**Who needs it and why**
- Hospitals and cleaning contractors want empty wards and corridors disinfected without staff in the room.
- The product is a robot that drives itself through the building, blows a fine mist of liquid disinfectant, and returns to its own charging dock.

**Work**
- 12 litres of liquid; at least 1.2 litres of mist an hour, released all round, at least 1 m above the floor
- 0.8 m/s; 4 hours' work per charge; recharged unattended within 7 hours
- 5° ramps and 10 mm door sills with a full tank, on dry or damp floors

**Size and mass**
- At most 620 × 620 mm and 1,350 mm high; must turn round in an 800 mm passage
- At most 70 kg empty
- Dock at most 150 mm deep, standing at a wall

**Safety and handling**
- Stops before stairs, and when it touches a person
- Emergency stop to ISO 13850, cutting drive and mist
- Dock safe to touch when the robot is away
- One person can move it with a flat battery; a 200 N push on its handle must break nothing
- Filled by pouring from a can, emptied into a bucket without tools
- Electronics and battery reached with head and screen in place

**Surroundings and interfaces**
- Indoors; water-based, mildly oxidising disinfectants
- Touch display with VESA 75 mount (75 × 75 mm, M4); 230 V mains

**Volume, cost and supply**
- 200 a year
- Factory cost €9,000 with dock; tooling €60,000 in all
- We have machining, welding, sheet-metal, plastics and assembly shops. Regular suppliers cover castings, forgings, extrusions, plastic and rubber mouldings, printed parts, springs, coatings and electronics.

# The design

**Turning in a passage, climbing a sill**

I start with the floor, because it settles the layout. The robot weighs about 60 kg empty and 72 kg full. It must turn in 800 mm, climb 5° and cross a 10 mm sill.

Two drive wheels at the rear with casters in front would be simplest. With the axle 185 mm behind the middle and the nose 277 mm ahead of it, turning on the spot sweeps at least 2 × 462 = 924 mm, which is too much. So the drive wheels sit on the centre line, 400 mm apart, with a caster near each corner. The plan is a rounded square of 530 × 540 mm, and it sweeps about 605 mm with its safety edge on.

Six wheels on a rigid chassis don't work. With the front casters on a 10 mm sill and the rear ones on the floor, the middle rises 5 mm and the drive wheels hang. Each wheel therefore gets a sprung carrier with ±10 mm of travel. Two springs of 1.6 N/mm, 105 mm long and fitted at 54 mm, press it down with about 80 N each. With the 4 kg of wheel and carrier, each tyre bears 199 N.

On a 5° ramp at 0.5 m/s², the full robot needs 62 N for the slope, 36 N to accelerate and about 10 N to roll. That is just under 108 N, or 4.4 N m a wheel at a radius of 82.5 mm. Bought 165 mm hub motors give 5 N m rated and 12 peak, with no reducer. Standing on the ramp takes 2.5 N m, and their spring-applied brakes hold 4 N m without power.

At a 10 mm sill the two leading casters carry 154 N and need 154 × 23.0 / 21.5 = 165 N, or about 175 N with rolling. That is 7.2 N m a wheel. The drive wheels then need about 7.8 N m each from standstill, and a grip of 0.54. The motor has the torque; the tyre's grip is the limit.

The tyre's middle stands 35 mm outside the carrier. Even 230 N there puts only about 30 MPa into the 16 mm hollow axle, and the hub's two 17 × 35 × 10 bearings are rated at around 3 kN each. The weak point is the slide. The wheel is 53 mm outboard of its two 16 mm rods, which loads each bush with about 155 N. At a friction of 0.1 that could swallow over a third of the spring force, so the rods are ground and chromed, and the bushes are sintered bronze. It would take 62 N off a tyre's 199 N, so it is to be measured; if it is that high, the bushes must stand further apart.

**Making mist on a battery**

A fine air-assisted spray nozzle needs a compressor. The pack holds 25.9 V × 35 Ah = 907 Wh, of which I use nine tenths, 816 Wh. With a 100 W ultrasonic atomiser the robot draws about 190 W and runs 4.3 hours. A 200 W compressor instead would leave 2.8 hours. The atomiser wins.

It wants a shallow, steady bath, so it can't lie in the tank. A peristaltic pump lifts liquid into a separate basin, where a float switch holds the level. A blower drives the mist through a hood, a 50 mm hose and a pipe in the neck to ten outlets in the head, almost 1.2 m up. The head's floor rises 10 mm from the pipe outward, so condensate runs back.

**Liquid above electronics**

Electronics above the tank would be safer from leaks. But wheels and battery fill the bottom 218 mm, and the driver, computer and boards need a storey of their own. With the tank beneath them, its outlet would drop about 180 mm, from 360 mm to about 180 mm, below a bucket's rim. I keep the tank on top and pay for it with drains: a drip tray under tank and basin, a leak tray under the outlets, and an overflow pipe, each with its own hose to below the chassis. These hoses are laid to a 60 mm radius so they don't kink. Filling is then at about 0.8 m, through a hatch and funnel.

The tank is rotationally moulded HDPE, 216 × 236 × 280 mm with 4 mm walls. Twelve litres stand about 255 mm deep in it. Its mould is cheap, and there are no welded corners to leak. The other wetted pieces are mainly PVC, ABS, silicone, stainless steel and FKM or EPDM rubber.

**Frame and skin at 200 a year**

The frame is a 5 mm steel chassis plate, three decks and eight posts of 20 × 40 aluminium profile, sawn and tapped. A welded frame would need a fixture and would distort; here the holes in the plates set the positions. The chassis and base deck are steel, low down. The two upper decks are aluminium, which saves mass where it would tip the robot and needs no plating near liquid.

Injection moulds for covers over half a metre wide would use up the €60,000. I vacuum form them in 3 mm ABS and rout the openings. The base, lower and upper covers are two half shells each, drafted 3° at the parting. Pieces with bosses and sockets, such as the battery door, are sintered in nylon. Among the covers, only the small strip over the front seam gets an injection mould; the neck has its own extrusion die.

The handle is a sand casting, bolted through the cover to a 3 mm steel bracket on the top deck. With a 200 N push, 78.5 mm above the bracket's bend, its weakest section sees 15.7 N m / 304 mm³ = 52 MPa, where the steel yields at 235.

**Seeing, touching, stopping**

A lidar scans through a slot round the front of the base. Depth cameras and sonars back it up, and four sensors look down for stairs. The brakes give 2 × 4 / 0.0825 = 97 N, or 1.35 m/s² on 72 kg. From 0.8 m/s that takes 237 mm, plus 32 mm if sensor and brakes need 40 ms: 269 mm. With brakes a third weak it takes 237 × 1.5 + 32 = 388 mm. The stair sensors therefore look down at only 25°, and see the floor about 400 mm ahead of the casters; at 35° it would be 290 mm.

A soft safety edge rings the foot. It has 7 mm of travel, so the robot creeps at 0.05 m/s astern and near anything it sees. The edge trips within 2 mm; then the robot rolls 1.5 mm in the 30 ms that the brakes take to close, and 0.9 mm while they stop it: 4.4 mm. At 0.1 m/s that would be 2 + 3 + 3.7 mm, about 8.7 mm, which is more than the edge gives. A safety-rated scanner must still slow it to the creep before it touches anyone. It can't take the lidar's place, where the slot is open only 11 mm and, at about 245 mm, looks over a person lying some 200 mm high. It needs its own, lower slot in the nose; its fit and price are to be worked out.

The stop button has two contacts. One drops the relay that feeds drives and mist; the other takes away the driver's enable. A pull knob frees both brakes by cable when the battery is flat. In the dock, a plunger that the seated robot presses switches the contacts live. The charger lies flat behind them to keep the dock thin.

**Leads, assembly, service**

Motor leads and brake cables run through the hollow axles and rise in slack loops. Other leads pass grommets in the decks, and the removable covers part from the frame at latching plugs.

I build upward: suspension, base deck with electronics, posts, tank deck, tank, top deck with neck. Then come base cover, casters, basin, upper cover, screen and head. The lower shells slide on after them, from the sides, followed by the rear door and the battery. For service the shells come off again with head and screen in place, once the rear door, its two bars and four rib screws are out. The battery slides out of the tail on a drawer, behind a door with four screws and held by two thumb screws.

**Check against the brief**

- Footprint: met, 553 × 563 mm over the safety edge, of 620 × 620. Height: met, 1,204 mm of 1,350. Passage: met, 605 mm swept of 800.
- Mass: about 60 kg by estimate; to be weighed. Dock depth: met, about 119 mm of 150 with its contacts out.
- Liquid: met; the full float trips at 12 litres. Mist height: met, just under 1.2 m. Mist rate: about 1.5 litres an hour expected, to be tested.
- Speed and ramp: met by calculation on a dry floor; 0.8 m/s takes 93 rpm, where 150 W at 5 N m give 286. On a damp one, 108 N on the tyres' 398 N needs a grip of 0.27 where I expect about 0.3, so that is to be tested. Running down a 5° ramp, the brakes alone leave only 0.5 m/s². From 0.8 m/s they would take 640 + 32 = 672 mm, so the controller keeps to 0.4 m/s there, by its map and the computer's IMU, which takes 160 + 16 = 176 mm. Brakes a third weak would barely slow it, with 65 N against the slope's 62 N, so their force is to be tested.
- Sills: 10 mm on a dry floor is to be tested, as it needs a grip of 0.54. On a damp floor it is missed. At a grip of 0.3 the casters get over about 6 mm, and the drive wheels from standstill over less. The tyres must grip 0.6 when damp, which is 0.54 and a tenth for rolling; if tests find none that do, I ask the buyer whether such sills may get ramp strips.
- Running time: 4.3 hours by calculation with a new pack, but under 4 once it has lost 7%; a larger pack, or its renewal, is to be settled with the buyer. Charging: about 5.5 hours at 7 A, but 6.8 of the 7 allowed if computer, display and lidar draw their 37 W meanwhile, so the last two should switch off in the dock. Both to be tested.
- Stairs: 269 mm against 400 mm, or 388 mm with brakes a third weak; to be tested. The sensors' beams meet the floor at a flat angle; whether a shiny one still returns them is to be tested too. Touch: missed at full speed, where the edge doesn't cushion a hit and no safety-rated scanner slows the robot first. At the creep, the stop takes 4.4 mm of the edge's 7 mm; to be tested.
- Emergency stop: two contacts provided; ISO 13850 still to be assessed. Safe dock: met; its contacts are dead until the plunger is pressed, and carry only 29.4 V then, of the 42.4 V DC that IEC 60335-1 lets be touched. The charger's order must ask for a SELV output.
- Moving by hand: met by the brake knob on the level, with about 10 N, and on a ramp, with 72 N. Over a 10 mm sill it is missed: the 175 N needed there with a full tank rock the robot, so this waits for the push bow. Handle: missed. The bracket holds the 200 N push, and the casting is to be tested; but with its front casters chocked, the empty robot rocks at about 40 N and tips over at about 130 N. That is the price of a small base and strong wheel springs. A push bow, hinged at both ends on the base deck and taken off after use, must replace the handle: 200 N at 218 mm make 44 N m, where tipping takes 130 × 0.94 = 122 N m, though the empty robot's rear casters still lift from 38 N m. Its way through the cover and its stowage are to be worked out.
- Filling: met, through a 114 × 88 mm hatch. Service access: met, as shells and battery come out below head and screen. Emptying: met for the tank, missed for the basin. It has no drain and keeps about 60 mm of liquid, 35 mm of it over the atomiser's discs, until it is lifted out behind the screwed service door. It needs its own outlet, hand valve and hose, worked from outside that door. As it stands flat in the drip tray, the outlet must sit low in its rear wall and the hose pass over the tray's rim; how much then stays behind is to be tested.
- Display and mains: met; the mount takes VESA 75 and the charger 230 V. Disinfectants: the wetted materials are chosen for them; to be tested.
- Cost: not costed, nor is the tooling; parts, moulds, die and casting pattern must be priced against €9,000 and €60,000 before release. Formed covers, laser-cut plates, sawn profile and bought hub motors serve it.

**Still to change**

The model that follows has none of these yet:
- Holding up release: push bow in place of the handle, safety-rated scanner with its slot, basin drain.
- Waiting for tests or the buyer: tyres on damp sills, bush spacing, battery size.

design.py (build123d, millimetres) builds the pieces and their assembly, and ends with product, the parts list, where each made piece names the folder of its shop programs. Its other words: bodies: what moves as one, the first standing still; joins: how the copies of a body hold; joints: a tree, each at 0 in the pose drawn; stops: copies that meet at the end of a range; rolls: how it runs on the floor; springs: their two ends; cables: drawn only; order: each copy with the way it comes from, and how far; show: about six seconds of the product at work; along: threaded on before the wire is fixed; carries: the load of its use; yearly: how many are made in a year; spec: the ratings, loads, sizes and flows of such a product; drives: what moves each axis; tools: tool points with their payload. Part 1 of 5:

FILE: design.py
"""Autonomous mist disinfection robot with its charging dock. x forward, y left, z up; the origin is on the floor between the drive wheels."""

import math
from functools import cache

from build123d import *


# ---------------------------------------------------------------- the skin
# Rows of the body: height, rear x, front x, half width.
BODY = [(230, -265, 265, 270), (253, -265, 265, 270), (262, -261, 261, 266), (280, -242, 246, 245), (305, -228, 237, 230), (355, -214, 226, 214),
        (455, -202, 214, 201), (545, -195, 208, 195), (700, -187, 205, 188), (800, -183, 203, 185), (880, -176, 198, 180), (1000, -158, 182, 164)]
FULLNESS = 2.85  # 2 is an ellipse, more is squarer
DRAFT = 3  # the half shells lean this much at their parting
WALL, LINER = 3, 2  # formed shells; the bands behind them
SEAM, BOND = 0.5, 0.2  # gap between covers; glue line
SEAT = 0.1  # room for the scatter of a formed face
BEHIND = WALL + BOND  # depth of what is bonded inside a shell
RIB = 6

BAND_Z, BAND_EDGE, BAND_FLANGE = (23, 85), 5, 21
BUMPER_H = 12  # the black safety edge round the foot of the band
BUMPER_T, EDGE_LEAD_TURN, EDGE_LEAD_HOLE = 10, 122, 5  # it trips within 2 and gives 7, before anything rigid is reached
STAY_TURNS, STAY_W, STAY_Z, STAY_DEPTHS, STAY_SCREWS = (14, 166, 194, 346), 24, (14, 36), (5.2, 26, 68), (47, 60)  # toe and knee over the floor; toe, bend and end under the skin
BASE_TOP = 250
ARC_Z, ARC_FULL_X, ARC_TIP_X = 229, 60, -25
LIGHT_BAND_H, LIGHT_BAND_DEPTH, LED_STRIP = 10, 20, (4, 8)  # the arc is a slot with a glowing floor; the lidar looks out through the 11 that stay open
BASE_RIB_DEPTH, SKIRT_SCREW_DEPTH = 26, 14
SKIRT_TURNS = (20, 62, 118, 160, 200, 242, 298, 340)
SONAR_Z, SONAR_PITCH, SONAR_EYE = 172, 19, 10
SONAR, SONAR_DEPTH = (16, SONAR_PITCH + 16, 12), WALL + 0.35  # its case, and how far that lies under the skin
SONAR_TURNS, CLIFF_TURN = (-50, -9.5, 9.5, 50), 29.5
REAR_SONAR_TURNS, REAR_SONAR_EYE = (168, 192), 10.3  # the printed door's holes leave room for its scatter and paint
CLIFF_TURNS = (CLIFF_TURN, 180 - CLIFF_TURN, 180 + CLIFF_TURN, 360 - CLIFF_TURN)
CLIFF, CLIFF_DIP, CLIFF_BACK, CLIFF_LENS = (16, 30, 12), 25, 17, 6  # the cliff sensors look down through their pairs of holes, at the floor 347 outside the skin, which is 400 ahead of the casters
LEFT_EYE_TURNS = (*SONAR_TURNS[2:], *CLIFF_TURNS[:2])
BATTERY_DOOR_TURN, BATTERY_DOOR_Z, JAMB_TURNS, JAMB_Z, JAMB_SCREW = 22.5, 203, (18.9, 24.8), (100, 200), (20.9, 35)  # angles from the tail
SPEAKER_Z, SPEAKER_TURNS, SPEAKER, GRILLE_HOLE, GRILLE_PITCH = 120, CLIFF_TURNS[1:3], (40, 20), 6, 10
SLOT_HALF, SLOT_Z, SLOT_TUNNEL_X = 85, (48, 74), 256  # the floor camera's window
PANE, PANE_X, PANE_R = (162, 19, 1), 266.6, 520  # its grey pane, bent to the bezel's face
SLOT_CUT = (274, 61)  # centres of its round ends behind the bezel
SLOT_PLAY = 0.9  # the bezel's tunnel is bonded on the window's lower edge, and stays this far under the upper one

WAIST_ARC = ((-200, 706), (0, 660), (212, 556))  # top edge of the lower body, from the side
WAIST_Z, WAIST_TILT = 676, 24  # lower edge of the upper body
WAIST_BAND, WAIST_BAND_H = Plane((0, 0, 622), (1, 0, 0)).rotated((0, 20, 0)), 77
DOOR_X, DOOR_Z, DOOR_R, DOOR_GAP = -45, (305, 645), 20, 1.5
DOOR_LAP, DOOR_SCREW_TURNS, DOOR_SCREW_Z, SHELL_SCREW_Z = 15, (162, 198), (314, 636), (297, 653)
VENT, VENT_AT = (90, 8), [(y, z) for y in (-55, 55) for z in range(520, 601, 20)]
TIE = [(250, 25), (272, 14), (300, 10), (350, 8.5), (460, 9), (528, 11)]  # height, half width
TIE_T, TIE_LAMP, TIE_LAMP_Z = 2, (100, 11), 405
EYE, EYE_Z, EYE_FACE, EYE_LENS = (68, 34), 540, 217, 16
LEAD_Y, REAR_LEAD_Y, LEAD_HOLE = 16, 8, 8  # leads pass the covers beside the seam

HATCH = Plane((2, -185.2, 793), (1, 0, 0), (0, -1, 0)).rotated((-2.2, 0, 0))
HATCH_SIZE, HATCH_R, HATCH_GAP = (114, 88), 6, 1
PIVOT, HATCH_OPEN, TAIL_R = (45, 0, -7.2), 100, 12.1
HATCH_PIN, CHEEK_T, STOP_ARM, STOP_DIP, STOP_BOSS = (4, 20), 5, 22, 12, (10, 13)
LOCK_AT, LOCK_D, LOCK_L, CAM_REACH, CAM_T, CAM_WASHER_T = (-3, 9), 19, 16, 43, 3, 1.6

SHOULDER_Z, SHOULDER_TILT, SHOULDER_H, SHOULDER_EDGE = 920, 13, 49, 6
SHOULDER = Plane((0, 0, SHOULDER_Z), (1, 0, 0)).rotated((0, SHOULDER_TILT, 0))
SHOULDER_TOP, TOP_PLATE_T, TOP_PLATE_EDGE = (153, 135), 2, 3  # half sizes of its flat top
FACET_FOOT, FACET_TOP = 41, (25, 60)  # corners of the flat triangles on its front, as angles from the nose
STOP_TURN, STOP_SEAT = 128, 1.5  # the stop button stands on a flat at the left rear, clear of the head
CHEST_HALF, CHEST_Z, CHEST_T, CHEST_R = 55, (688, 936), 2, 45
CHEST_SEAM_Z = 873  # the panel parts at the shoulder's rim, so that the shoulder lifts off
KNEE = [(862, 200.1, 194.7), (872, 200, 194.9), (881, 196.1, 191.5), (891, 188.8, 184.4), (905, 179.3, 175.1), (922, 168.2, 164.3), (946, 152.6, 149)]  # height, x in the middle, x at the edge
CHEST_SLOT_X, CHEST_SLOT_Y, CHEST_SLOT_Z, CHEST_SLOT_R = 190, 20, 735, 31.5
KEY_Z, KEY_L, GAUGE, GAUGE_Z = 844, 27.5, (44, 10), 742
HANDLE = [(868, -176, 106), (878, -203, 109), (892, -223, 112), (912, -236, 114), (940, -240, 115)]  # height, rear x, half width
HANDLE_R, HANDLE_GRIP, HANDLE_ARM = 40, 22, 30
HANDLE_SEAT_X, HANDLE_THREAD, HANDLE_BOLTS = -166, 15, [(y, z) for y in (-97, 97) for z in (892, 922)]

SCREEN, SCREEN_X, SCREEN_R, SCREEN_Z = (222, 270), 67, 8, (72, 90)  # in the shoulder's frame
GLASS, BEZEL_T, TRAY_T = (196, 244), 5, 2
STAND_X, STAND_L, STAND_HALF, STAND_LEG, STAND_T = 45, 130, 94, 17, 2
VESA = 75  # VESA MIS-D 75, M4
STAND_HOLES, STAND_SIDE = [(x, y) for x in (42, 92) for y in (-48, 48)], 55

NECK_X, NECK, NECK_R, NECK_WALL, NECK_TOP = -78, (88, 174), 20, 2.5, 1095
NECK_PANEL, NECK_PORT = (90, 2), (33.5, 76.5)
NECK_SCREW_X, NECK_SCREW_Z = 16, 1052
COLLAR_T, COLLAR_TOP = 4, 1036
COLLAR_FLARE = [(0, 4), (4, 1.2), (11, -1)]  # height over the shoulder, reach beyond the collar
NECK_FLARE = [(1085, 1.7), (1090, 3.4), (1094, 8.5)]  # under the head: height, reach beyond the neck
RELEASE_Y, RELEASE_Z, PANEL_HOLE = 42, 1066, 22.3  # the brakes' release button, over the handle; IEC 60947-5-1 mounting hole
HEAD_WALL, BAND_TOP = 2.5, 1162
# Outer profiles of the head: radius, height, corner radius.
BOWL = [(0, NECK_TOP), (108.8, NECK_TOP, 26), (112.6, 1169.5)]
HEAD_FLOOR = [(0, 1152), (30, 1152, 20), (104, BAND_TOP, 20), (115.3, BAND_TOP, 3.5), (116.7, 1136)]
CROWN = [(0, 1204), (58, 1204, 12), (88, 1193, 6), (91, 1185, 4), (104, 1183, 8), (115.5, 1152)]
HEAD_BAND_Z = 1146
NOZZLES, NOZZLE_RING, NOZZLE_D = 10, 73, 16
HEAD_EYE_Y, HEAD_EYE_Z, HEAD_EYE_D = 18, 1130, 8
HEAD_LAMP_X, HEAD_LAMP_D = 66, 26
HEAD_PILLAR_D, HEAD_PILLAR_R, HEAD_PILLAR_TURNS = 12, 66, (30, 150, 210, 330)

DOCK_X, DOCK_Z, DOCK, DOCK_DEEP, DOCK_R, DOCK_T = -290, 3, (390, 332), 87, (48, 12), 2
DOCK_FACE, DOCK_FACE_Z = (342, 275), 175
DOCK_SWITCH, DOCK_LAMP = (-328, 42), (12, 64)
DOCK_PILLARS = [(y, z) for y in (-150, 150) for z in (70, 270)]
DOCK_TOE_R, PILLAR_D, PILLAR_L, PILLAR_THREAD = 15, 16, DOCK_DEEP - WALL, 12
DOCK_EDGE = 0.3  # the foot's cut edges are broken on both faces
DOCK_BEACON, SWITCH_HOLE, CORD_HOLE = (60, 14), 20, 14
SEAT_SWITCH_Y, SEAT_BUSH, CONTACT_OUT = 58, (12, 19), 8  # M12 x 1
RELAY, RELAY_Z, RELAY_SCREW = (58, 45, 23), 215, 23.8
PLUG_AT, EARTH_AT = (-350, 380), (128, 120)
CHARGER, CHARGER_Z, CHARGER_HOLES = (200, 100, 50), 105, (85, 35)  # low, so that the dock stands at 10 degrees

# ---------------------------------------------------------------- chassis and frame, all
PLATE = 5
CHASSIS_Z, BASE_DECK_Z, TANK_DECK_Z, TOP_DECK_Z = 90, 218, 400, 860  # top faces
WHEEL_D, TYRE_W, TRACK = 165, 45, 400
AXLE_D, AXLE_FLAT, AXLE_IN, AXLE_BORE = 16, 6.5, 75, 9.5  # the motor's lead and the brake's release cable run through the axle
BORE_RISE = (AXLE_D / 2 - AXLE_FLAT) / 2
STROKE = 10
GUIDE_X, GUIDE_Y, GUIDE_D, GUIDE_HEAD_D, GUIDE_THREAD, GUIDE_RELIEF = 50, 147, 16, 20, 12, 0.8
TOMMY_D, TOMMY_Z = 4, 90  # a bar through this hole holds the rod while its screw is tightened
CARRIER, CARRIER_Z, CARRIER_LEG, CAP_SCREW_X, CAP_T, CAP_THREAD = (136, 36, 50), 103, 52, 17, 8, 15
BUSH_D, BUSH_FLANGE, BUSH_L, BUFFER = 22, (28, 3), (32, 16), (26, 3)  # ISO 2795 bushes
SPRING_D, SPRING_WIRE, SPRING_COILS, SPRING_FREE = 27, 2.2, 10, 105  # 1.6 N/mm, 80 N each: a drive wheel bears 199 N, and 182 while the casters stand on a 10 sill
TOWER_T, TOWER_HALF, TOWER_FOOT, TOWER_W, TOWER_SCREW = 3, 76.5, 110, 40, (98, 10)
GUIDE_TOP = BASE_DECK_Z - PLATE - TOWER_T
SPRING_Z = CARRIER_Z + CARRIER[2] + BUSH_FLANGE[1]
CASTER_AT, CASTER_D, CASTER_TRAIL, CASTER_HOLE, CASTER_PLATE = (185, 125), 63, 20, 23, (60, 2.5)
BATTERY, BATTERY_PLUG, STRAP_T, STRAP_SCREW, CRADLE_SCREW = (230, 150, 90), (52, 55), 2, (134, 20), (40, 45)
BATTERY_X, PLUG_LENGTH = -65, 24  # the pack lies behind the axle, near its door, and unloads the leading casters
STRAP_W, CRADLE_W, BATTERY_PAD, PAD_SQUEEZED = 64, 150, 6, 4
BATTERY_TRAY, TRAY_SCREW, TRAY_KEEPER, FINGER_HOLE = (290, 176), (-127, 76), (127, 54), (-128, 50, 20)
RUNNER, RUNNER_X = (310, 20), -70
KEEPER, KEEPER_HEAD, KEEPER_L = (7, 7), (11, 2.7), (6.1, 12.1)  # DIN 923 M5: shoulder and thread; head; shoulder lengths
UNDER_CHASSIS, UNDER_TANK_DECK = CHASSIS_Z - PLATE, TANK_DECK_Z - PLATE
DRAWER_Z = CHASSIS_Z + RIB + PLATE
BATTERY_Z = DRAWER_Z + STRAP_T + PAD_SQUEEZED
LIDAR_X, LIDAR_D, LIDAR_SCREW = 198, 70, 20  # it scans 25 over its foot, through 220 degrees of the open slot
SHELF, SHELF_T, SHELF_X, SHELF_SCREWS = (70, 110), 2, 193, [(x, y) for x in (166, 190) for y in (-46, 46)]
FLOOR_CAMERA, FLOOR_CAMERA_X, FLOOR_CAMERA_SCREW = (25, 90, 36), 225, 22.5
# Master switch, freewheel knob, drain lever and drain hose stand in a row on one bracket, and are reached through holes in the service door.
PANEL_X, PANEL_Z, SWITCH_BRACKET, SWITCH_SCREW = -188, 360, (44, 176), (-159, 60)
MASTER_Y, FREEWHEEL_Y, DRAIN_Y = 55, -33, -76
DOOR_HOLES = [(MASTER_Y, 44), (0, 22), (FREEWHEEL_Y, 32), (DRAIN_Y, 42)]
FREEWHEEL_L, FREEWHEEL_PULL, STEM_D = 50, 12, 12
POST, POST_CORE, POST_CELL, POST_THREAD = (40, 20), 4.2, 10, 16  # slot 6 profile, 20 x 40
LOWER_POST_AT, UPPER_POST_AT, FRAME_X = (100, 100), (80, 135), 10
BASE_DECK, TOP_DECK = (400, 340), (290, 296)
LOWER_RIB_ROOM, LOWER_RIB_SCREWS = (173, 156), [(x, y) for y in (171, -171) for x in (-44, -20)]  # the screws are reached through the door's opening
RIB_KEEPER, RIB_NOTCH_TURN, SHELL_SLANT = (190, 34), 14, 3.8  # the right lower shell leaves first, along the slope of its nose, and so slides out under the tie
UPPER_RIB_DEPTH, UPPER_RIB_SCREWS = 15, [(FRAME_X + x, y) for x in (-35, 35) for y in (-138, 138)]
GROMMET_HOLE = 26
CHASSIS_WAYS = [(165, 50), (-118, 184), (-118, -184), (118, -184)]  # two for leads, two for hoses
BASE_DECK_WAYS = [(-60, 104), (-60, -104), (138, 125), (-160, 100), (-135, 130), (-150, -105), (20, -104)]  # five for leads, two for hoses
TANK_DECK_WAYS = [(12, 140), (186, 0)]
NECK_WAY, SCREEN_WAY = (NECK_X, 52), 20
# Sockets on the two boards, from each board's middle.
POWER_PLUGS = {"battery": (-42, 56), "drives": (42, 56), "dock": (-45, 8), "brakes": (-46, -10), "release": (-20, -24), "key": (-46, -26), "stop": (-46, -42), "enable": (-46, -56),
               "atomiser": (46, 18), "pump": (46, -2), "blower": (46, -22), "computer": (46, -50), "control": (-1, -67)}
CONTROL_PLUGS = {"power": (-33, -11), "drives": (-33, 16), "computer": (33, -16), "sonar": (33, 0), "lights": (33, 16), "levels": (-22, 33), "head": (18, 33), "dock": (-14, -33), "panel": (12, -33), "floor": (-3, 33)}
POWER_BOARD, POWER_BOARD_AT, CONTROL_BOARD, CONTROL_BOARD_AT = (110, 150), (-138, 0), (80, 80), (0, 123)
FUSE_AT, FUSE_PEG = (-22, 59), 2.4
BOARD_T, BOARD_EDGE, STANDOFF_H = 1.6, 6, 16
DRIVER, DRIVER_X, DRIVER_SCREW = (97, 150, 31), -18, (30, 70)
COMPUTER, COMPUTER_X, COMPUTER_SCREW = (120, 130, 46), 97, (40, 72)
ANTENNA_AT = [(132, -76), (132, 76)]
PAD, PAD_X, PAD_Z, PAD_SCREW, BEACON_Y, BEACON_Z = (60, 12, 3), -267.5, (113, 153), 21, 14, 187
CONTACT_Z, CONTACT_BOSS = sum(PAD_Z) / 2, (74, 96, 6)
COVER_PLUG = (32, 19, 10)
BRACKET_T, BRACKET_WASHER_T, HANDLE_BRACKET_X, HANDLE_BRACKET_W = 3, 1, -129.5, 214
SADDLE_X, SADDLE_FOOT, SADDLE_W = (20, 118), 26, 120  # shoulder bracket

# ---------------------------------------------------------------- mist unit, all
WET_WALL = 2.5
DRIP_TRAY, DRIP_TRAY_X, TRAY_OUTLET_AT, TRAY_OUTLET_D = ((350, 248, 32), 12, 5, 6), -7, BASE_DECK_WAYS[5], 16  # it lies under tank and basin, and drains under the robot
TRAY_FLOOR_Z = TANK_DECK_Z + TRAY_T
TANK, TANK_X, TANK_R, TANK_WALL, TANK_MOUTH, TANK_PAD = (216, 236, 280), 52, (25, 10), 4, (174, 198, 12), 3
TANK_Z = TRAY_FLOOR_Z + TANK_PAD
BELT_Z, BELT_W, BELT_HALF, BELT_R, BELT_PLAY = 545, 11, 150, 62, 0.5
LID_GASKET, LID_SQUEEZED, LID, LID_EAR, LID_THREAD = 6, 4, (200, 220, 15), 24, 10.5
LID_Z = TANK_Z + TANK[2] + LID_SQUEEZED
LID_TOP = LID_Z + LID[2]
TIE_RODS = [(TANK_X - LID[0] / 2 + LID_EAR / 2 + x, y) for x in (0, 160) for y in (-138, 138)]
TIE_ROD_L, TIE_WASHER_T = 330, 1.6
LEVEL_STEMS, LOW_SWITCH_AT, FULL_SWITCH_AT, BASIN_SWITCH_AT = (275, 40), (120, 55), (120, 15), (-146, -50)  # the full float trips at 12 litres
G_HALF, G_PITCH, G_LENGTH = 20.955, 1.814, 12  # ISO 228 G1/2
DRAIN_AT, OVERFLOW_AT, OVERFLOW_LIP = (-20, DRAIN_Y), (48, -52), 268  # both in the tank's floor; it overflows at 12.6 litres, 12 under its lid
OUTLET_HOLE, OUTLET_L, OUTLET_WAY = 26, 24, 36
OUTLET_Z, TAIL_D, TAIL_BORE, TAIL_REACH = TANK_Z - OUTLET_L, 13, 10, (19, 42)
OUTLET_SEAL, SEAL_SQUEEZED = (27, 21, 2.5), 2  # parallel threads seal on a flat washer under a shoulder
UNION_Z = OUTLET_Z - SEAL_SQUEEZED
VALVE_DROP, VALVE_SQUARE = UNION_Z - PANEL_Z, (5.5, 18, 30)  # across, from and to along the stem
LEAK_TRAY, LEAK_LIP, LEAK_AT, LEAK_SCREW, LEAK_DROP = ((118, 100, 12), 22, 5, 6), (4, 14), (14, -75), 57, 50  # it hangs under both outlets, their unions and hose clips
FILLER_AT, FUNNEL_SCREW, FUNNEL_HOLE = (5, -64), 35, 54
FUNNEL, FUNNEL_FLOOR, FUNNEL_LIP, FUNNEL_DRAFT, FUNNEL_R = (106, 155, 29), 72, 6, 10, 8  # it reaches out under the sill of the hatch
CAP_HEAD, CAP_WAIST, CAP_KNOB = (52, 4), (24, 30), (44, 10)
RISER_AT, RISER_D, RISER_BORE, RISER_L = (-15, 70), 6, 4, 312
PUMP_AT, PUMP_MOTOR_D, PUMP_SCREW, PUMP_PORT, PUMP_EAR = (-88, 82), 28, 22, (8, 14), (-110, 52)
# The basin, with its lid, hood and blower, stands behind the service door and lifts out over the rim of the tray.
BASIN_X, BASIN, BASIN_LIP = -114, ((96, 208, 20), 90, 4, 8), (6, 6)  # rim, depth, draft, edge radius
BASIN_LID, BASIN_EAR, BASIN_PILLARS, BASIN_PILLAR_D = (108, 236, 15), 18, [(-148, y) for y in (-132, 132)], 12
BASIN_RIM_Z, BASIN_FLOOR_Z = TRAY_FLOOR_Z + BASIN[1], TRAY_FLOOR_Z + WET_WALL
BASIN_TOP = BASIN_RIM_Z + BASIN_LID[2]
SPILL_D, SPILL_DROP = 6, 8  # the basin's overflow, and how far it lies under the rim
BAFFLE, BAFFLE_Y = (60, 3, 20), (-30, -11)  # one shields the air slot, one keeps the atomiser under the hood
BUNG_AT, BUNG_D, MIST_SOCKET_AT = (-146, -76), 18, (-72, -162)
ATOMISER, HOOD_AT = (64, 96, 28), (BASIN_X, 40)
HOOD, HOOD_LIP, HOOD_SCREW = ((80, 114, 18), 60, 5, 7), (8, 15), (32, 65)
HOOD_GASKET, HOOD_SQUEEZED, HOOD_SPACER_D = 3, 2, 7
HOOD_STUB_AT, FEED_STUB_AT, STUB_L, STUB_IN = (BASIN_X, 30), (-136, PUMP_AT[1] - PUMP_PORT[0]), 35, 7
BLOWER_AT, AIR_SLOT, DUCT_SCREW = (-116, -75), (16, 52), 36
BLOWER_MOUTH, BLOWER_Z, BLOWER_HUB, BLOWER_EARS = (33, 57), 12, (18, 54), [(-25, 88), (61, 22)]  # 97 x 94 x 33 frame
GUARD_R, GUARD_SLOT, GUARD_PITCH, GUARD_T, FILTER_T = 37, 7.5, 10, 2, 6
PIPE_D, PIPE_BORE, PLUG_D, PLUG_L, GROOVE, SPIGOT_PILOT, SPIGOT_FLANGE = 50, 46, 45, 22, (41, 4.2), 44, (54, 3)
PIPE_Z, PIPE_PLAY, PIPE_LEAD_IN = 775, 4, (0.8, 1.5)  # its foot; endwise play under the head; the cone that lets an O-ring in
MIST_HOSE, WASTE_HOSE, FEED_HOSE = (56, 49.6), (17, 12.6), (9, 5.6)  # outside and bore; each is stretched 0.4 over its stubs
HOSE_BEND = {MIST_HOSE: 60, WASTE_HOSE: 60, FEED_HOSE: 18}  # the radius that each is laid to, so that it doesn't kink
DRAIN_WAY, OVERFLOW_TURN_Y = [(DRAIN_AT[0], 60), (-150, 0), (-285, 0)], -170  # corners under the tank deck; each bend starts beyond its stub

CLEAR = {3: 3.4, 4: 4.5, 5: 5.5, 6: 6.6}  # clearance holes
CLINCH = {4: (5.4, 7.9), 5: (6.4, 8.7)}  # hole and body of self-clinching nuts
SINK = {3: 6.8, 5: 11.3}  # countersinks for ISO 10642
ON, UNDER = (Align.CENTER, Align.CENTER, Align.MIN), (Align.CENTER, Align.CENTER, Align.MAX)
CUT, KEEP = Mode.SUBTRACT, Mode.INTERSECT


# ================================================================ shapes that many pieces share
def sin(degrees):
    return math.sin(math.radians(degrees))


def cos(degrees):
    return math.cos(math.radians(degrees))


def tan(degrees):
    return math.tan(math.radians(degrees))


def four(x, y, about=(0, 0)):
    return [(about[0] + i * x, about[1] + k * y) for i in (1, -1) for k in (1, -1)]


def both_sides(x, y):
    return [(x, y), (x, -y)]


def aim(at, way):
    """A place whose z axis points along way."""
    return Plane(at, z_dir=way).location


def punch(points, d):
    """Round holes in the sketch that is being drawn."""
    with Locations(*points):
        Circle(d / 2, mode=CUT)


def bore(places, d, depth, above=0):
    """Holes in the part that is being built, down the z axis of each place."""
    with Locations(*places), Locations((0, 0, above)):
        Cylinder(d / 2, depth + above, align=UNDER, mode=CUT)


def sink(places, size):
    with Locations(*places):
        Cone(CLEAR[size] / 2, SINK[size] / 2, (SINK[size] - CLEAR[size]) / 2, align=UNDER, mode=CUT)


def turned(profile):
    """A solid of revolution about z from (radius, z) corners."""
    return Solid.revolve(Face(Wire.make_polygon([(r, 0, z) for r, z in profile])), 360, Axis.Z)


def row_at(rows, z):
    """A row at any height, on curves through the given rows that never overshoot them."""
    def rate(i, j):
        a, b = [(rows[m + 1][j] - rows[m][j]) / (rows[m + 1][0] - rows[m][0]) for m in (max(i - 1, 0), min(i, len(rows) - 2))]
        return 2 * a * b / (a + b) if a * b > 0 else 0

    k = max(0, min(len(rows) - 2, sum(row[0] <= z for row in rows) - 1))
    step = rows[k + 1][0] - rows[k][0]
    t = max(0, (z - rows[k][0]) / step)
    return [(1 + 2 * t) * (1 - t) ** 2 * rows[k][j] + t * t * (3 - 2 * t) * rows[k + 1][j] + step * t * (1 - t) * ((1 - t) * rate(k, j) - t * rate(k + 1, j)) for j in range(1, len(rows[0]))]


def squircle(turn):
    reach = (abs(cos(turn)) ** FULLNESS + abs(sin(turn)) ** FULLNESS) ** (-1 / FULLNESS)
    return reach * cos(turn), reach * sin(turn)


def skin(z, turn, half=False):
    """The point of the skin at a height and an angle from the nose. A half shell keeps its draft past the parting."""
    (rear, front, width), (u, v) = row_at(BODY, z), squircle(turn)
    lean = tan(DRAFT) * width * (v if half else abs(v))
    return Vector((rear + front) / 2 + ((front - rear) / 2 - lean) * u, width * v, z)


def outward(z, turn, half=False):
    return (skin(z, turn + 0.1, half) - skin(z, turn - 0.1, half)).cross(skin(z + 1, turn, half) - skin(z - 1, turn, half)).normalized()


@cache
def beneath(z, turn, depth, half=False):
    """The point at height z that lies depth under the skin."""
    level = z
    for _ in range(3):
        point = skin(level, turn, half) - outward(level, turn, half) * depth
        level += z - point.Z
    return Vector(point.X, point.Y, z)


def on_skin(z, turn, depth=0):
    """A place on or under the skin: z outward, x level."""
    normal = outward(z, turn)
    return Plane(skin(z, turn) - normal * depth, Vector(0, 0, 1).cross(normal), normal).location


def turn_at(z, y):
    """The angle from the nose at which the skin is y from the middle."""
    v = y / row_at(BODY, z)[2]
    return math.degrees(math.atan2(v, (1 - abs(v) ** FULLNESS) ** (1 / FULLNESS)))


def contour(z, depth, first, last, half=False):
    count = max(6, 2 * round((last - first) / 22))
    return Edge.make_spline([beneath(z, first + (last - first) * k / count, depth, half) for k in range(count + 1)], parameters=list(range(count + 1)))


def plan(z, depth, at=0):
    """The whole outline of the body at height z, laid at the height at."""
    return Face(Wire([contour(z, depth, 0, 180), contour(z, depth, 180, 360)])).moved(Pos(0, 0, at - z))


def ring(points):
    return Wire([Edge.make_spline(points, periodic=True, parameters=list(range(len(points) + 1)))])


RING_TURNS = [180 + 360 * (k + 0.5) / 28 for k in range(28)]


def smooth_plan(depth, at):
    """The outline of the base without a crease at the parting."""
    return Face(ring([Vector(p.X, p.Y, at) for p in (beneath(BODY[0][0], turn, depth) for turn in RING_TURNS)]))


def lofted(*runs):
    """One solid through runs of sections; each run starts on the last section of the one before."""
    sides = [face for run in runs for face in Shell.make_loft(run).faces()]
    return Solid(Shell([Face(runs[0][0]), *sides, Face(runs[-1][-1])])).fix()


@cache
def layer(outer, inner, levels, first=-4, last=184, half=True):
    """What lies between two depths under the skin, from one angle to another. Without an inner depth it is solid."""
    sections = []
    for z in levels:
        a = contour(z, outer, first, last, half)
        b = inner is not None and contour(z, inner, first, last, half)
        sections.append(Wire([a, Edge.make_line(a @ 1, b @ 1), b, Edge.make_line(b @ 0, a @ 0)] if b else [a, Edge.make_line(a @ 1, a @ 0)]))
    return Solid.make_loft(sections)


def shifted(points, shift):
    """The edges of a line of (u, v, corner radius) points, moved to its left by shift."""
    at = [Vector(p[0], p[1]) for p in points]
    ways = [(b - a).normalized() for a, b in zip(at, at[1:])]
    left = [Vector(-w.Y, w.X) for w in ways]
    edges, last = [], at[0] + left[0] * shift
    for k in range(1, len(at) - 1):
        angle = math.atan2(ways[k - 1].cross(ways[k]).Z, ways[k - 1].dot(ways[k]))
        back = points[k][2] * math.tan(abs(angle) / 2)
        start, end = at[k] - ways[k - 1] * back + left[k - 1] * shift, at[k] + ways[k] * back + left[k] * shift
        edges += [Edge.make_line(last, start), Edge.make_tangent_arc(start, ways[k - 1], end)]
        last = end
    return edges + [Edge.make_line(last, at[-1] + left[-1] * shift)]


def ribbon(points, one, other):
    a, b = shifted(points, one), shifted(points, other)
    return Face(Wire([*a, *b, Edge.make_line(a[0] @ 0, b[0] @ 0), Edge.make_line(a[-1] @ 1, b[-1] @ 1)]))


def folded(line, t, width):
    """Bent sheet: line is its middle plane in x and z, the inner radii are t, and it is centred on y."""
    return Solid.extrude(Plane.XZ.offset(-width / 2) * ribbon([(x, z, 1.5 * t) for x, z in line], -t / 2, t / 2), (0, -width, 0))


def dish(profile, wall):
    """A formed round shell; wall is positive where it lies above its outer profile."""
    return Solid.revolve(Plane.XZ * ribbon(profile, 0, wall), 360, Axis.Z)


def rounded(corners, radius):
    """The ends of the straights of a line with round bends, each with its direction."""
    at = [Vector(*corner) for corner in corners]
    ways = [(b - a).normalized() for a, b in zip(at, at[1:])]
    points = [(at[0], ways[0])]
    for corner, into, out in zip(at[1:], ways, ways[1:]):
        back = radius * tan(into.get_angle(out) / 2)
        points += [(corner - into * back, into), (corner + out * back, out)]
    return points + [(at[-1], ways[-1])]


def upright_run(x, y, *levels):
    return [(x, y, z) for z in levels]


def tub(rim, height, draft, edge, inset=0, past=0):
    """A drafted block from its rim (length, width, corner radius) at z = 0 up to a floor with rounded edges. With inset: the room inside that wall."""
    less = inset / cos(draft) - past * tan(draft)
    with BuildPart() as part:
        with BuildSketch(Plane.XY.offset(-past)):
            RectangleRounded(rim[0] - 2 * less, rim[1] - 2 * less, rim[2] - less)
        extrude(amount=height - inset + past, taper=draft)
        fillet(part.faces().sort_by(Axis.Z)[-1].edges(), edge - inset)
    return part.part


def flanged_tub(shape, lip):
    """A formed tub with a flat flange round its rim."""
    with BuildPart() as part:
        add(tub(*shape))
        Box(shape[0][0] + 2 * lip[0], shape[0][1] + 2 * lip[1], WET_WALL, align=ON)
        add(tub(*shape, WET_WALL, 1), mode=CUT)
    return part.part


# ================================================================ covers of the base
@cache
def band_body(inset=0, past=0, corner=BAND_EDGE):
    low, knee, radius = BAND_Z[0] - past, BAND_Z[1] - corner, corner - inset
    lean = (knee - low) * tan(DRAFT / 2)
    edge = [smooth_plan(corner - radius * cos(a), knee + radius * sin(a)).outer_wire() for a in (0, 22.5, 45, 67.5, 90)]
    return lofted([smooth_plan(inset - lean, low).outer_wire(), edge[0]], edge)


def skirt_screws():
    return [tuple(beneath(CHASSIS_Z, turn, SKIRT_SCREW_DEPTH))[:2] for turn in SKIRT_TURNS]


def edge_lead():
    return on_skin(BAND_Z[0] + BUMPER_H / 2, EDGE_LEAD_TURN)


def make_bottom_band():
    with BuildPart() as part:
        add(band_body())
        add(band_body(WALL, 1), mode=CUT)
        with BuildSketch(Plane.XY.offset(BAND_Z[1] - 2 * WALL)):
            add(smooth_plan(BAND_FLANGE, 0))
            with Locations(*skirt_screws()):
                Circle(CLEAR[4] / 2)
        extrude(amount=3 * WALL, mode=CUT)
        with BuildSketch(Plane.XY.offset(SLOT_Z[0])):
            with Locations((SLOT_CUT[0], 0)):
                SlotCenterToCenter(2 * SLOT_CUT[1], 2 * CHEST_SLOT_R, rotation=90)
        extrude(amount=SLOT_Z[1] - SLOT_Z[0], mode=CUT)
        bore([edge_lead()], EDGE_LEAD_HOLE, WALL, 3)
    return part.part


def pane_section(length, before, behind):
    half = math.degrees(length / 2 / PANE_R)
    a, b = (Edge.make_three_point_arc(*[(PANE_X - PANE_R + r * cos(turn), r * sin(turn)) for turn in (-half, 0, half)]) for r in (PANE_R + before, PANE_R - behind))
    return Face(Wire([a, Edge.make_line(a @ 1, b @ 1), b, Edge.make_line(b @ 0, a @ 0)]))


def make_slot_bezel():
    low, high = SLOT_Z
    with BuildPart() as part:
        with BuildSketch(Plane.YZ.offset(240)) as face:
            Polygon((-108, 38), (108, 38), (94, 83), (-94, 83), align=None)
            fillet(face.vertices(), 4)
        extrude(amount=40)
        add(Solid.extrude(smooth_plan(-3.5, 30), (0, 0, 60)), mode=KEEP)
        add(band_body(-2 * BOND, 1), mode=CUT)
        with BuildSketch(Plane.YZ.offset(SLOT_TUNNEL_X)):  # the tunnel that locates it in the band
            with Locations((0, low + SEAT)):
                Rectangle(2 * SLOT_HALF - 1, high - low - SEAT - SLOT_PLAY, align=(Align.CENTER, Align.MIN))
        extrude(amount=40)
        add(Solid.extrude(smooth_plan(-3.5, 30), (0, 0, 60)), mode=KEEP)
        with BuildSketch(Plane.YZ.offset(240)):
            with Locations((0, (low + high) / 2)):
                RectangleRounded(2 * SLOT_HALF - 14, high - low - 11, 4)
        extrude(amount=40, mode=CUT)
        with BuildSketch(Plane.XY.offset((low + high) / 2)):  # the pane's rebate
            add(pane_section(PANE[0] + 1, 3, PANE[2] + SEAT))
        extrude(amount=PANE[1] / 2 + BOND, both=True, mode=CUT)
    return part.part


def make_slot_pane():
    with BuildPart() as part:
        with BuildSketch():
            add(pane_section(PANE[0], 0, PANE[2]))
        extrude(amount=PANE[1] / 2, both=True)
    return part.part


def make_safety_edge():
    """Its whole back is stuck to the band, so that a level hit squeezes it."""
    back = {z: -SEAT - (BAND_Z[1] - BAND_EDGE - z) * tan(DRAFT / 2) for z in (BAND_Z[0] - 1, BAND_Z[0] + BUMPER_H + 1)}
    with BuildPart() as part:
        extrude(smooth_plan(min(back.values()) - BUMPER_T, BAND_Z[0]), BUMPER_H, dir=(0, 0, 1))
        loft([smooth_plan(depth, z) for z, depth in back.items()], mode=CUT)
    return part.part


STAY_LINE = [(-STAY_DEPTHS[2], UNDER_CHASSIS - PLATE / 2), (-STAY_DEPTHS[1], UNDER_CHASSIS - PLATE / 2), (-STAY_DEPTHS[0], STAY_Z[1]), (-STAY_DEPTHS[0], STAY_Z[0])]


def stay_places():
    return [Plane(skin(0, turn), outward(0, turn), (0, 0, 1)).location for turn in STAY_TURNS]


def stay_screws():
    return [tuple((place * Pos(-depth, 0)).position)[:2] for place in stay_places() for depth in STAY_SCREWS]


def make_band_stay():
    """It backs band and safety edge where nose and tail are flat, and its toe meets the floor if the robot pitches."""
    with BuildPart() as part:
        add(folded(STAY_LINE, PLATE, STAY_W))
        fillet(part.edges().filter_by(Axis.X).group_by(Axis.Z)[0], PLATE)
        bore([(-depth, 0, UNDER_CHASSIS) for depth in STAY_SCREWS], CLEAR[5], PLATE)
    return part.part


def upright(outer, inner, low, high, first=-4, last=184, half=True):
    """A band of the base's upright wall."""
    a, b = contour(low, outer, first, last, half), inner is not None and contour(low, inner, first, last, half)
    rim = [a, Edge.make_line(a @ 1, b @ 1), b, Edge.make_line(b @ 0, a @ 0)] if b else [a, Edge.make_line(a @ 1, a @ 0)]
    return Solid.extrude(Face(Wire(rim)), (0, 0, high - low))


def sonar_eyes(turns):
    return [on_skin(SONAR_Z + k * SONAR_PITCH / 2, turn) for turn in turns for k in (-1, 1)]


def grille():
    return [on_skin(SPEAKER_Z, SPEAKER_TURNS[0]) * Rot(0, 0, 60 * k) * Pos(GRILLE_PITCH if k else 0, 0) for k in range(7)]


def arc_notch():
    """The lower edge of the light arc, from the side."""
    return [Edge.make_line((300, ARC_Z), (ARC_FULL_X, ARC_Z)), Edge.make_tangent_arc((ARC_FULL_X, ARC_Z), (-1, 0), (ARC_TIP_X, BASE_TOP))]


@cache
def make_left_base_shell():
    with BuildPart() as part:
        add(upright(0, WALL, BAND_Z[1] + SEAM, BASE_TOP - SEAM))
        split(bisect_by=Plane.XZ.offset(-SEAM / 2), keep=Keep.BOTTOM)
        with BuildSketch(Plane.XZ):
            with BuildLine():
                add(arc_notch())
                Polyline((ARC_TIP_X, BASE_TOP), (300, BASE_TOP), (300, ARC_Z))
            make_face()
        extrude(amount=-300, mode=CUT)
        add(upright(-2, WALL + 2, BAND_Z[1], BATTERY_DOOR_Z, 180 - BATTERY_DOOR_TURN), mode=CUT)
        bore(sonar_eyes(LEFT_EYE_TURNS), SONAR_EYE, 2 * WALL, 2)
        bore(grille(), GRILLE_HOLE, 2 * WALL, 2)
    return part.part


def make_right_base_shell():
    with BuildPart() as part:
        mirror(make_left_base_shell(), Plane.XZ)
    return part.part


def make_light_band():
    """The floor of the lidar's slot, of opal blue sheet: the strip shines outward into its inner edge, and its top and outer edge glow."""
    with BuildPart() as part:
        with BuildSketch():
            add(plan(CHASSIS_Z, BEHIND + SEAM))
            add(smooth_plan(LIGHT_BAND_DEPTH, 0), mode=CUT)
            split(bisect_by=Plane.YZ.offset(ARC_TIP_X))
        extrude(amount=LIGHT_BAND_H)
    return part.part


def make_led_strip():
    with BuildPart() as part:
        with BuildSketch():
            add(smooth_plan(LIGHT_BAND_DEPTH + SEAT, 0))
            add(smooth_plan(LIGHT_BAND_DEPTH + SEAT + LED_STRIP[0], 0), mode=CUT)
            split(bisect_by=Plane.YZ.offset(ARC_TIP_X))
        extrude(amount=LED_STRIP[1])
    return part.part


CLIFF_SEAT = Pos(0, 0, -WALL / 2) * Rot(CLIFF_DIP, 0, 0) * Pos(0, 0, -CLIFF_BACK)  # from the middle of a pair of holes
CLIFF_EYES = [Pos(0, k * SONAR_PITCH / 2 * cos(CLIFF_DIP)) for k in (1, -1)]


def make_cliff_holder():
    """A wedge with the sensor's socket, and a tunnel from each lens to its hole in the shell."""
    wide, high, deep = CLIFF
    with BuildPart() as part:
        with Locations(CLIFF_SEAT * Pos(0, 0, 2 - deep)):
            Box(wide + 4, high + 4, 50, align=ON)
        split(bisect_by=Plane.XY.offset(-WALL - 0.35), keep=Keep.BOTTOM)
        with Locations(CLIFF_SEAT):
            Box(wide + 2 * BOND, high + 2 * BOND, deep, align=UNDER, mode=CUT)
        chamfer(part.faces().sort_by(Axis(CLIFF_SEAT))[0].inner_wires()[0].edges(), 0.5)
        bore([CLIFF_SEAT * eye for eye in CLIFF_EYES], CLIFF_LENS + 3, 1, 40)
    return part.part


def make_base_rib():
    with BuildPart() as part:
        with BuildSketch():
            add(plan(CHASSIS_Z, BEHIND))
            add(smooth_plan(BASE_RIB_DEPTH, 0), mode=CUT)
            punch(skirt_screws(), 5)
        extrude(amount=RIB)
    return part.part


def pad_screws():
    return [aim((PAD_X, y, z), (-1, 0, 0)) for z in PAD_Z for y in (-PAD_SCREW, PAD_SCREW)]


def beacon_places():
    return [aim((PAD_X + PAD[2], y, BEACON_Z), (-1, 0, 0)) for y in (-BEACON_Y, BEACON_Y)]


def jamb_screws(depth=0):
    return [on_skin(sum(JAMB_Z) / 2 + k * JAMB_SCREW[1], 180 - side * JAMB_SCREW[0], depth) for side in (1, -1) for k in (1, -1)]


def make_door_jamb():
    """Bonded behind each side of the battery's opening; it takes the door's screws."""
    half = (JAMB_Z[1] - JAMB_Z[0]) / 2
    screws = [Pos(0, 0, -sum(JAMB_Z) / 2) * place for place in jamb_screws(BEHIND)[:2]]
    with BuildPart() as part:
        add(upright(BEHIND, BEHIND + WALL, -half, half, 180 - JAMB_TURNS[1], 180 - JAMB_TURNS[0]))
        with Locations(*screws), Locations((0, 0, -1)):
            Cylinder(5.5, 8, align=UNDER)
        bore(screws, 5, 12, 1)
    return part.part


def make_battery_door():
    """It closes the battery's opening in the tail, and carries the charging pads, the beacon receivers and the rear sonars."""
    face, half, (wide, high, deep) = PAD_X + PAD[2], BATTERY_DOOR_TURN - 0.2, CONTACT_BOSS
    with BuildPart() as part:
        add(upright(0, WALL, BAND_Z[1] + SEAM, BATTERY_DOOR_Z - HATCH_GAP, 180 - half, 180 + half, False))
        with BuildSketch(Plane.YZ.offset(face)):
            with Locations((0, sum(JAMB_Z) / 2)):
                RectangleRounded(wide, high, 10)
            with Locations((SEAT_SWITCH_Y, CONTACT_Z)):  # this presses the dock's seat switch
                SlotOverall(30, 16)
        extrude(amount=deep)
        split(bisect_by=Plane.YZ.offset(face))
        bore(pad_screws(), 4, 16)
        bore([aim((face, REAR_LEAD_Y, z), (-1, 0, 0)) for z in PAD_Z], LEAD_HOLE, deep)
        bore(beacon_places(), 12, deep)
        bore([place * Pos(0, 0, -2.5) for place in beacon_places()], 17, deep)
        with Locations(*[on_skin(SONAR_Z, turn, SONAR_DEPTH - SEAT) for turn in REAR_SONAR_TURNS]):  # flat seats on which the sonars' cases are bonded
            Box(*SONAR[:2], WALL / 2, align=ON)
        bore(sonar_eyes(REAR_SONAR_TURNS), REAR_SONAR_EYE, 2 * WALL, 2)
        bore(jamb_screws(), CLEAR[4], 2 * WALL, 2)
    return part.part


def make_charging_pad():
    places = [(0, y, 0) for y in (-PAD_SCREW, PAD_SCREW)]
    with BuildPart() as part:
        with BuildSketch():
            RectangleRounded(PAD[1], PAD[0], 3)
        extrude(amount=-PAD[2])
        bore(places, CLEAR[3], PAD[2])
        sink(places, 3)
    return part.part


# ================================================================ lower body
LOWER_LEVELS = (232, 239, 245, 251, 255, 259, 263, 268, 274, 281, 290, 301, 315, 332, 352, 376, 404, 436, 470, 506, 544, 582, 620, 658, 696, 730)
DOOR_LEVELS = tuple(range(286, 672, 16))
UPPER_LEVELS = tuple(range(560, 981, 20))
WAIST_LEVELS = tuple(range(520, 797, 12))


def waist_edge():
    return [Edge.make_three_point_arc(*WAIST_ARC)]


def door_edge(gap=0):
    low, high = DOOR_Z
    return shifted([(-300, low), (DOOR_X, low, DOOR_R), (DOOR_X, high, DOOR_R), (-300, high)], gap)


def front_leads():
    """Where the camera's and the lamp's leads pass, under the tie: place and hole."""
    return [(on_skin(z, turn_at(z, y)), d) for z, y, d in ((EYE_Z - 4, LEAD_Y, LEAD_HOLE), (TIE_LAMP_Z - 35, 5, 4))]


@cache
def make_left_lower_shell():
    rear, _, front = WAIST_ARC
    with BuildPart() as part:
        with BuildSketch(Plane.XZ.offset(-SEAM / 2)):
            with BuildLine():
                add(waist_edge() + door_edge())
                Polyline(front, (300, front[1]), (300, BASE_TOP), (-300, BASE_TOP), (-300, DOOR_Z[0]))
                Polyline((-300, DOOR_Z[1]), (-300, rear[1]), rear)
            make_face()
        extrude(amount=-300)
        add(layer(0, WALL, LOWER_LEVELS), mode=KEEP)
        for place, d in front_leads():
            bore([place], d, 2 * WALL, 2)
        bore(door_screws(levels=SHELL_SCREW_Z)[::2], CLEAR[4], 2 * WALL, 2)
    return part.part


def make_right_lower_shell():
    with BuildPart() as part:
        mirror(make_left_lower_shell(), Plane.XZ)
    return part.part


def door_screws(depth=0, levels=DOOR_SCREW_Z):
    return [on_skin(z, turn, depth) for z in levels for turn in DOOR_SCREW_TURNS]


def make_service_door():
    with BuildPart() as part:
        with BuildSketch(Plane.XZ):
            with BuildLine():
                edges = door_edge(DOOR_GAP)
                add(edges)
                Line(edges[0] @ 0, edges[-1] @ 1)
            make_face()
        extrude(amount=300, both=True)
        add(layer(0, WALL, DOOR_LEVELS, 96, 264, False), mode=KEEP)
        with BuildSketch(Plane.YZ.offset(-150)):  # air inlet
            with Locations(*VENT_AT):
                SlotOverall(*VENT)
            for y, d in DOOR_HOLES:
                with Locations((y, PANEL_Z)):
                    Circle(d / 2)
        extrude(amount=-100, mode=CUT)
        bore(door_screws(), CLEAR[4], 2 * WALL, 2)
    return part.part


BAR_SCREW_Z = list(zip(DOOR_SCREW_Z, SHELL_SCREW_Z))


def door_bar(edge, screw_z):
    """Screwed behind an edge of the door's opening: it ties the two shells and takes the door's screws."""
    levels = tuple(edge + DOOR_LAP * k / 4 for k in range(-4, 5))
    with BuildPart() as part:
        add(layer(BEHIND + BOND / 2, BEHIND + WALL, levels, 156, 204, False))
        with Locations(*door_screws(BEHIND + 1, screw_z)):
            Cylinder(5.5, 9, align=UNDER)
        bore(door_screws(BEHIND, screw_z), 5, 12, 1)
    return part.part


def make_door_sill():
    return door_bar(DOOR_Z[0], BAR_SCREW_Z[0])


def make_door_lintel():
    return door_bar(DOOR_Z[1], BAR_SCREW_Z[1])

def make_lower_rib():
    """One in each lower shell, which slides on from its side: the slot goes under a keeper's head at the front, and two screws hold the rear."""
    with BuildPart() as part:
        with BuildSketch():
            add(plan(TANK_DECK_Z + RIB, WALL + BOND / 2))
            with Locations((LOWER_RIB_ROOM[0] - 250, 0)):
                RectangleRounded(500, 2 * LOWER_RIB_ROOM[1], 58, mode=CUT)
            punch(TANK_DECK_WAYS[1:], GROMMET_HOLE + 8)
            with Locations(*[Pos(*RIB_KEEPER) * Rot(0, 0, turn) * Pos(0, -RIB_KEEPER[1]) for turn in (0, SHELL_SLANT)]):
                SlotCenterToCenter(2 * RIB_KEEPER[1], KEEPER[0] + 2 * BOND, rotation=90, mode=CUT)
            with Locations((DOOR_X - 10, SEAM)):
                Rectangle(300, 300, align=Align.MIN, mode=KEEP)
            punch(LOWER_RIB_SCREWS[:2], CLEAR[4])
            punch([tuple(beneath(TANK_DECK_Z, RIB_NOTCH_TURN, 5))[:2]], 14)  # for the camera's lead
        extrude(amount=RIB / 2, both=True)
    return part.part


@cache
def make_left_waist_band():
    with BuildPart() as part:
        add(WAIST_BAND.to_local_coords(layer(BEHIND, BEHIND + LINER, WAIST_LEVELS)))
        with Locations((0, SEAM / 2, 0)):
            Box(600, 300, WAIST_BAND_H, align=(Align.CENTER, Align.MIN, Align.MIN), mode=KEEP)
    return part.part


def make_right_waist_band():
    with BuildPart() as part:
        mirror(make_left_waist_band(), Plane.XZ)
    return part.part


TIE_LEVELS = (*LOWER_LEVELS[:15], *range(370, 587, 18))


def tie_lamp_body(outer, inner, less=0):
    with BuildPart() as part:
        with BuildSketch(Plane.YZ.offset(200)):
            with Locations((0, TIE_LAMP_Z)):
                SlotOverall(TIE_LAMP[0] - less, TIE_LAMP[1] - less, rotation=90)
        extrude(amount=60)
        add(layer(outer, inner, (345, 375, 405, 435, 465), -8, 8, False), mode=KEEP)
    return part.part


def under_tie(depth=-BOND, half_angle=36):
    return layer(depth, None, TIE_LEVELS, -half_angle, half_angle, False)


def tie_blank(gate=0):
    """The strip and its boss, reaching into the body."""
    with BuildPart() as part:
        with BuildSketch(Plane.YZ.offset(200)):
            with BuildLine():
                left = Spline(*[(y, z) for z, y in TIE])
                right = Spline(*[(-y, z) for z, y in TIE])
                Line(left @ 0, right @ 0)
                Line(left @ 1, right @ 1)
            make_face()
            with Locations((0, TIE_LAMP_Z)):
                SlotOverall(*TIE_LAMP, rotation=90, mode=CUT)
            if gate:
                with Locations((0, TIE[0][0])):
                    Rectangle(gate, 30)
        extrude(amount=80)
        add(under_tie(-TIE_T - BOND), mode=KEEP)
        add(eye_boss())
        bore([aim((EYE_FACE, 0, EYE_Z), (1, 0, 0))], EYE_LENS, 4, 1)
    return part.part


def make_tie():
    """The black strip over the front seam, with the camera's boss at its top."""
    with BuildPart() as part:
        add(tie_blank())
        add(eye_boss(TIE_T), mode=CUT)
        add(under_tie(), mode=CUT)
    return part.part


def eye_boss(inset=0):
    with BuildPart() as part:
        with BuildSketch(Plane.YZ.offset(198 + inset)):
            with Locations((0, EYE_Z)):
                SlotOverall(*[size + 1 - 2 * inset for size in EYE])
        extrude(amount=EYE_FACE - 198 - 2 * inset, taper=2)
        fillet(part.faces().sort_by(Axis.X)[-1].edges(), 5 - inset)
    return part.part


# ================================================================ upper body
def waist_line():
    return [Edge.make_line((230, WAIST_Z - 230 * tan(WAIST_TILT)), (-230, WAIST_Z + 230 * tan(WAIST_TILT)))]


def shoulder_line():
    return [Edge.make_line((-230, SHOULDER_Z + 230 * tan(SHOULDER_TILT)), (230, SHOULDER_Z - 230 * tan(SHOULDER_TILT)))]


def handle_bolts(x):
    return [aim((x, y, z), (1, 0, 0)) for y, z in HANDLE_BOLTS]


@cache
def make_left_upper_shell():
    (low,), (high,) = waist_line(), shoulder_line()
    with BuildPart() as part:
        with BuildSketch(Plane.XZ.offset(-SEAM / 2)):
            Polygon(low @ 1, low @ 0, high @ 1, high @ 0, align=None)
        extrude(amount=-300)
        with BuildSketch(Plane.XZ):  # room for the key switch and the gauge
            with Locations((CHEST_SLOT_X + CHEST_SLOT_R, CHEST_SLOT_Z + 100)):
                SlotCenterToCenter(200, 2 * CHEST_SLOT_R, rotation=90)
        extrude(amount=-CHEST_SLOT_Y, mode=CUT)
        add(layer(0, WALL, UPPER_LEVELS), mode=KEEP)
        bore(handle_bolts(-140)[2:], 14, 40)
    return part.part


def make_right_upper_shell():
    with BuildPart() as part:
        mirror(make_left_upper_shell(), Plane.XZ)
        with BuildSketch(Plane.XZ.offset(150)):
            with Locations((HATCH.origin.X, HATCH.origin.Z)):
                RectangleRounded(*HATCH_SIZE, HATCH_R)
        extrude(amount=60, mode=CUT)
    return part.part


def make_upper_rib():
    with BuildPart() as part:
        with BuildSketch():
            add(plan(TOP_DECK_Z + RIB, WALL + BOND / 2))
            with BuildSketch(mode=CUT):
                add(plan(TOP_DECK_Z + RIB, UPPER_RIB_DEPTH))
                with Locations((FRAME_X, 178), (FRAME_X, -178)):
                    RectangleRounded(96, 100, 10, mode=CUT)
            punch(UPPER_RIB_SCREWS, CLEAR[4])
        extrude(amount=RIB)
    return part.part


def chest_body(outer=CHEST_T, inner=0, half=CHEST_HALF + 8):
    """The curved sheet of the chest panel, which lies on the body and bends over the shoulder; without inner, the solid behind it."""
    rows = [(z, skin(z, 0).X + BOND, skin(z, turn_at(z, CHEST_HALF)).X + BOND) for z in range(670, 851, 30)] + KNEE

    def arc(z, thickness):
        middle, edge = row_at(rows, z)
        x = middle + thickness * math.hypot(1, (row_at(rows, z + 1)[0] - row_at(rows, z - 1)[0]) / 2)
        drop = (middle - edge) * (half / CHEST_HALF) ** 2
        return Edge.make_three_point_arc((x - drop, -half, z), (x, 0, z), (x - drop, half, z))

    sections = []
    for z in (*range(672, 841, 14), *range(850, 947, 8)):
        front, back = arc(z, outer), Edge.make_line((135, -half, z), (135, half, z)) if inner is None else arc(z, inner)
        sections.append(Wire([front, Edge.make_line(front @ 1, back @ 1), back, Edge.make_line(back @ 0, front @ 0)]))
    return Solid.make_loft(sections)


def chest_end():
    low = CHEST_Z[0]
    return shifted([(-CHEST_HALF, low + 60), (-CHEST_HALF, low, CHEST_R), (CHEST_HALF, low, CHEST_R), (CHEST_HALF, low + 60)], 0)


def key_place():
    return on_skin(KEY_Z, 0, -2 * BOND - CHEST_T)
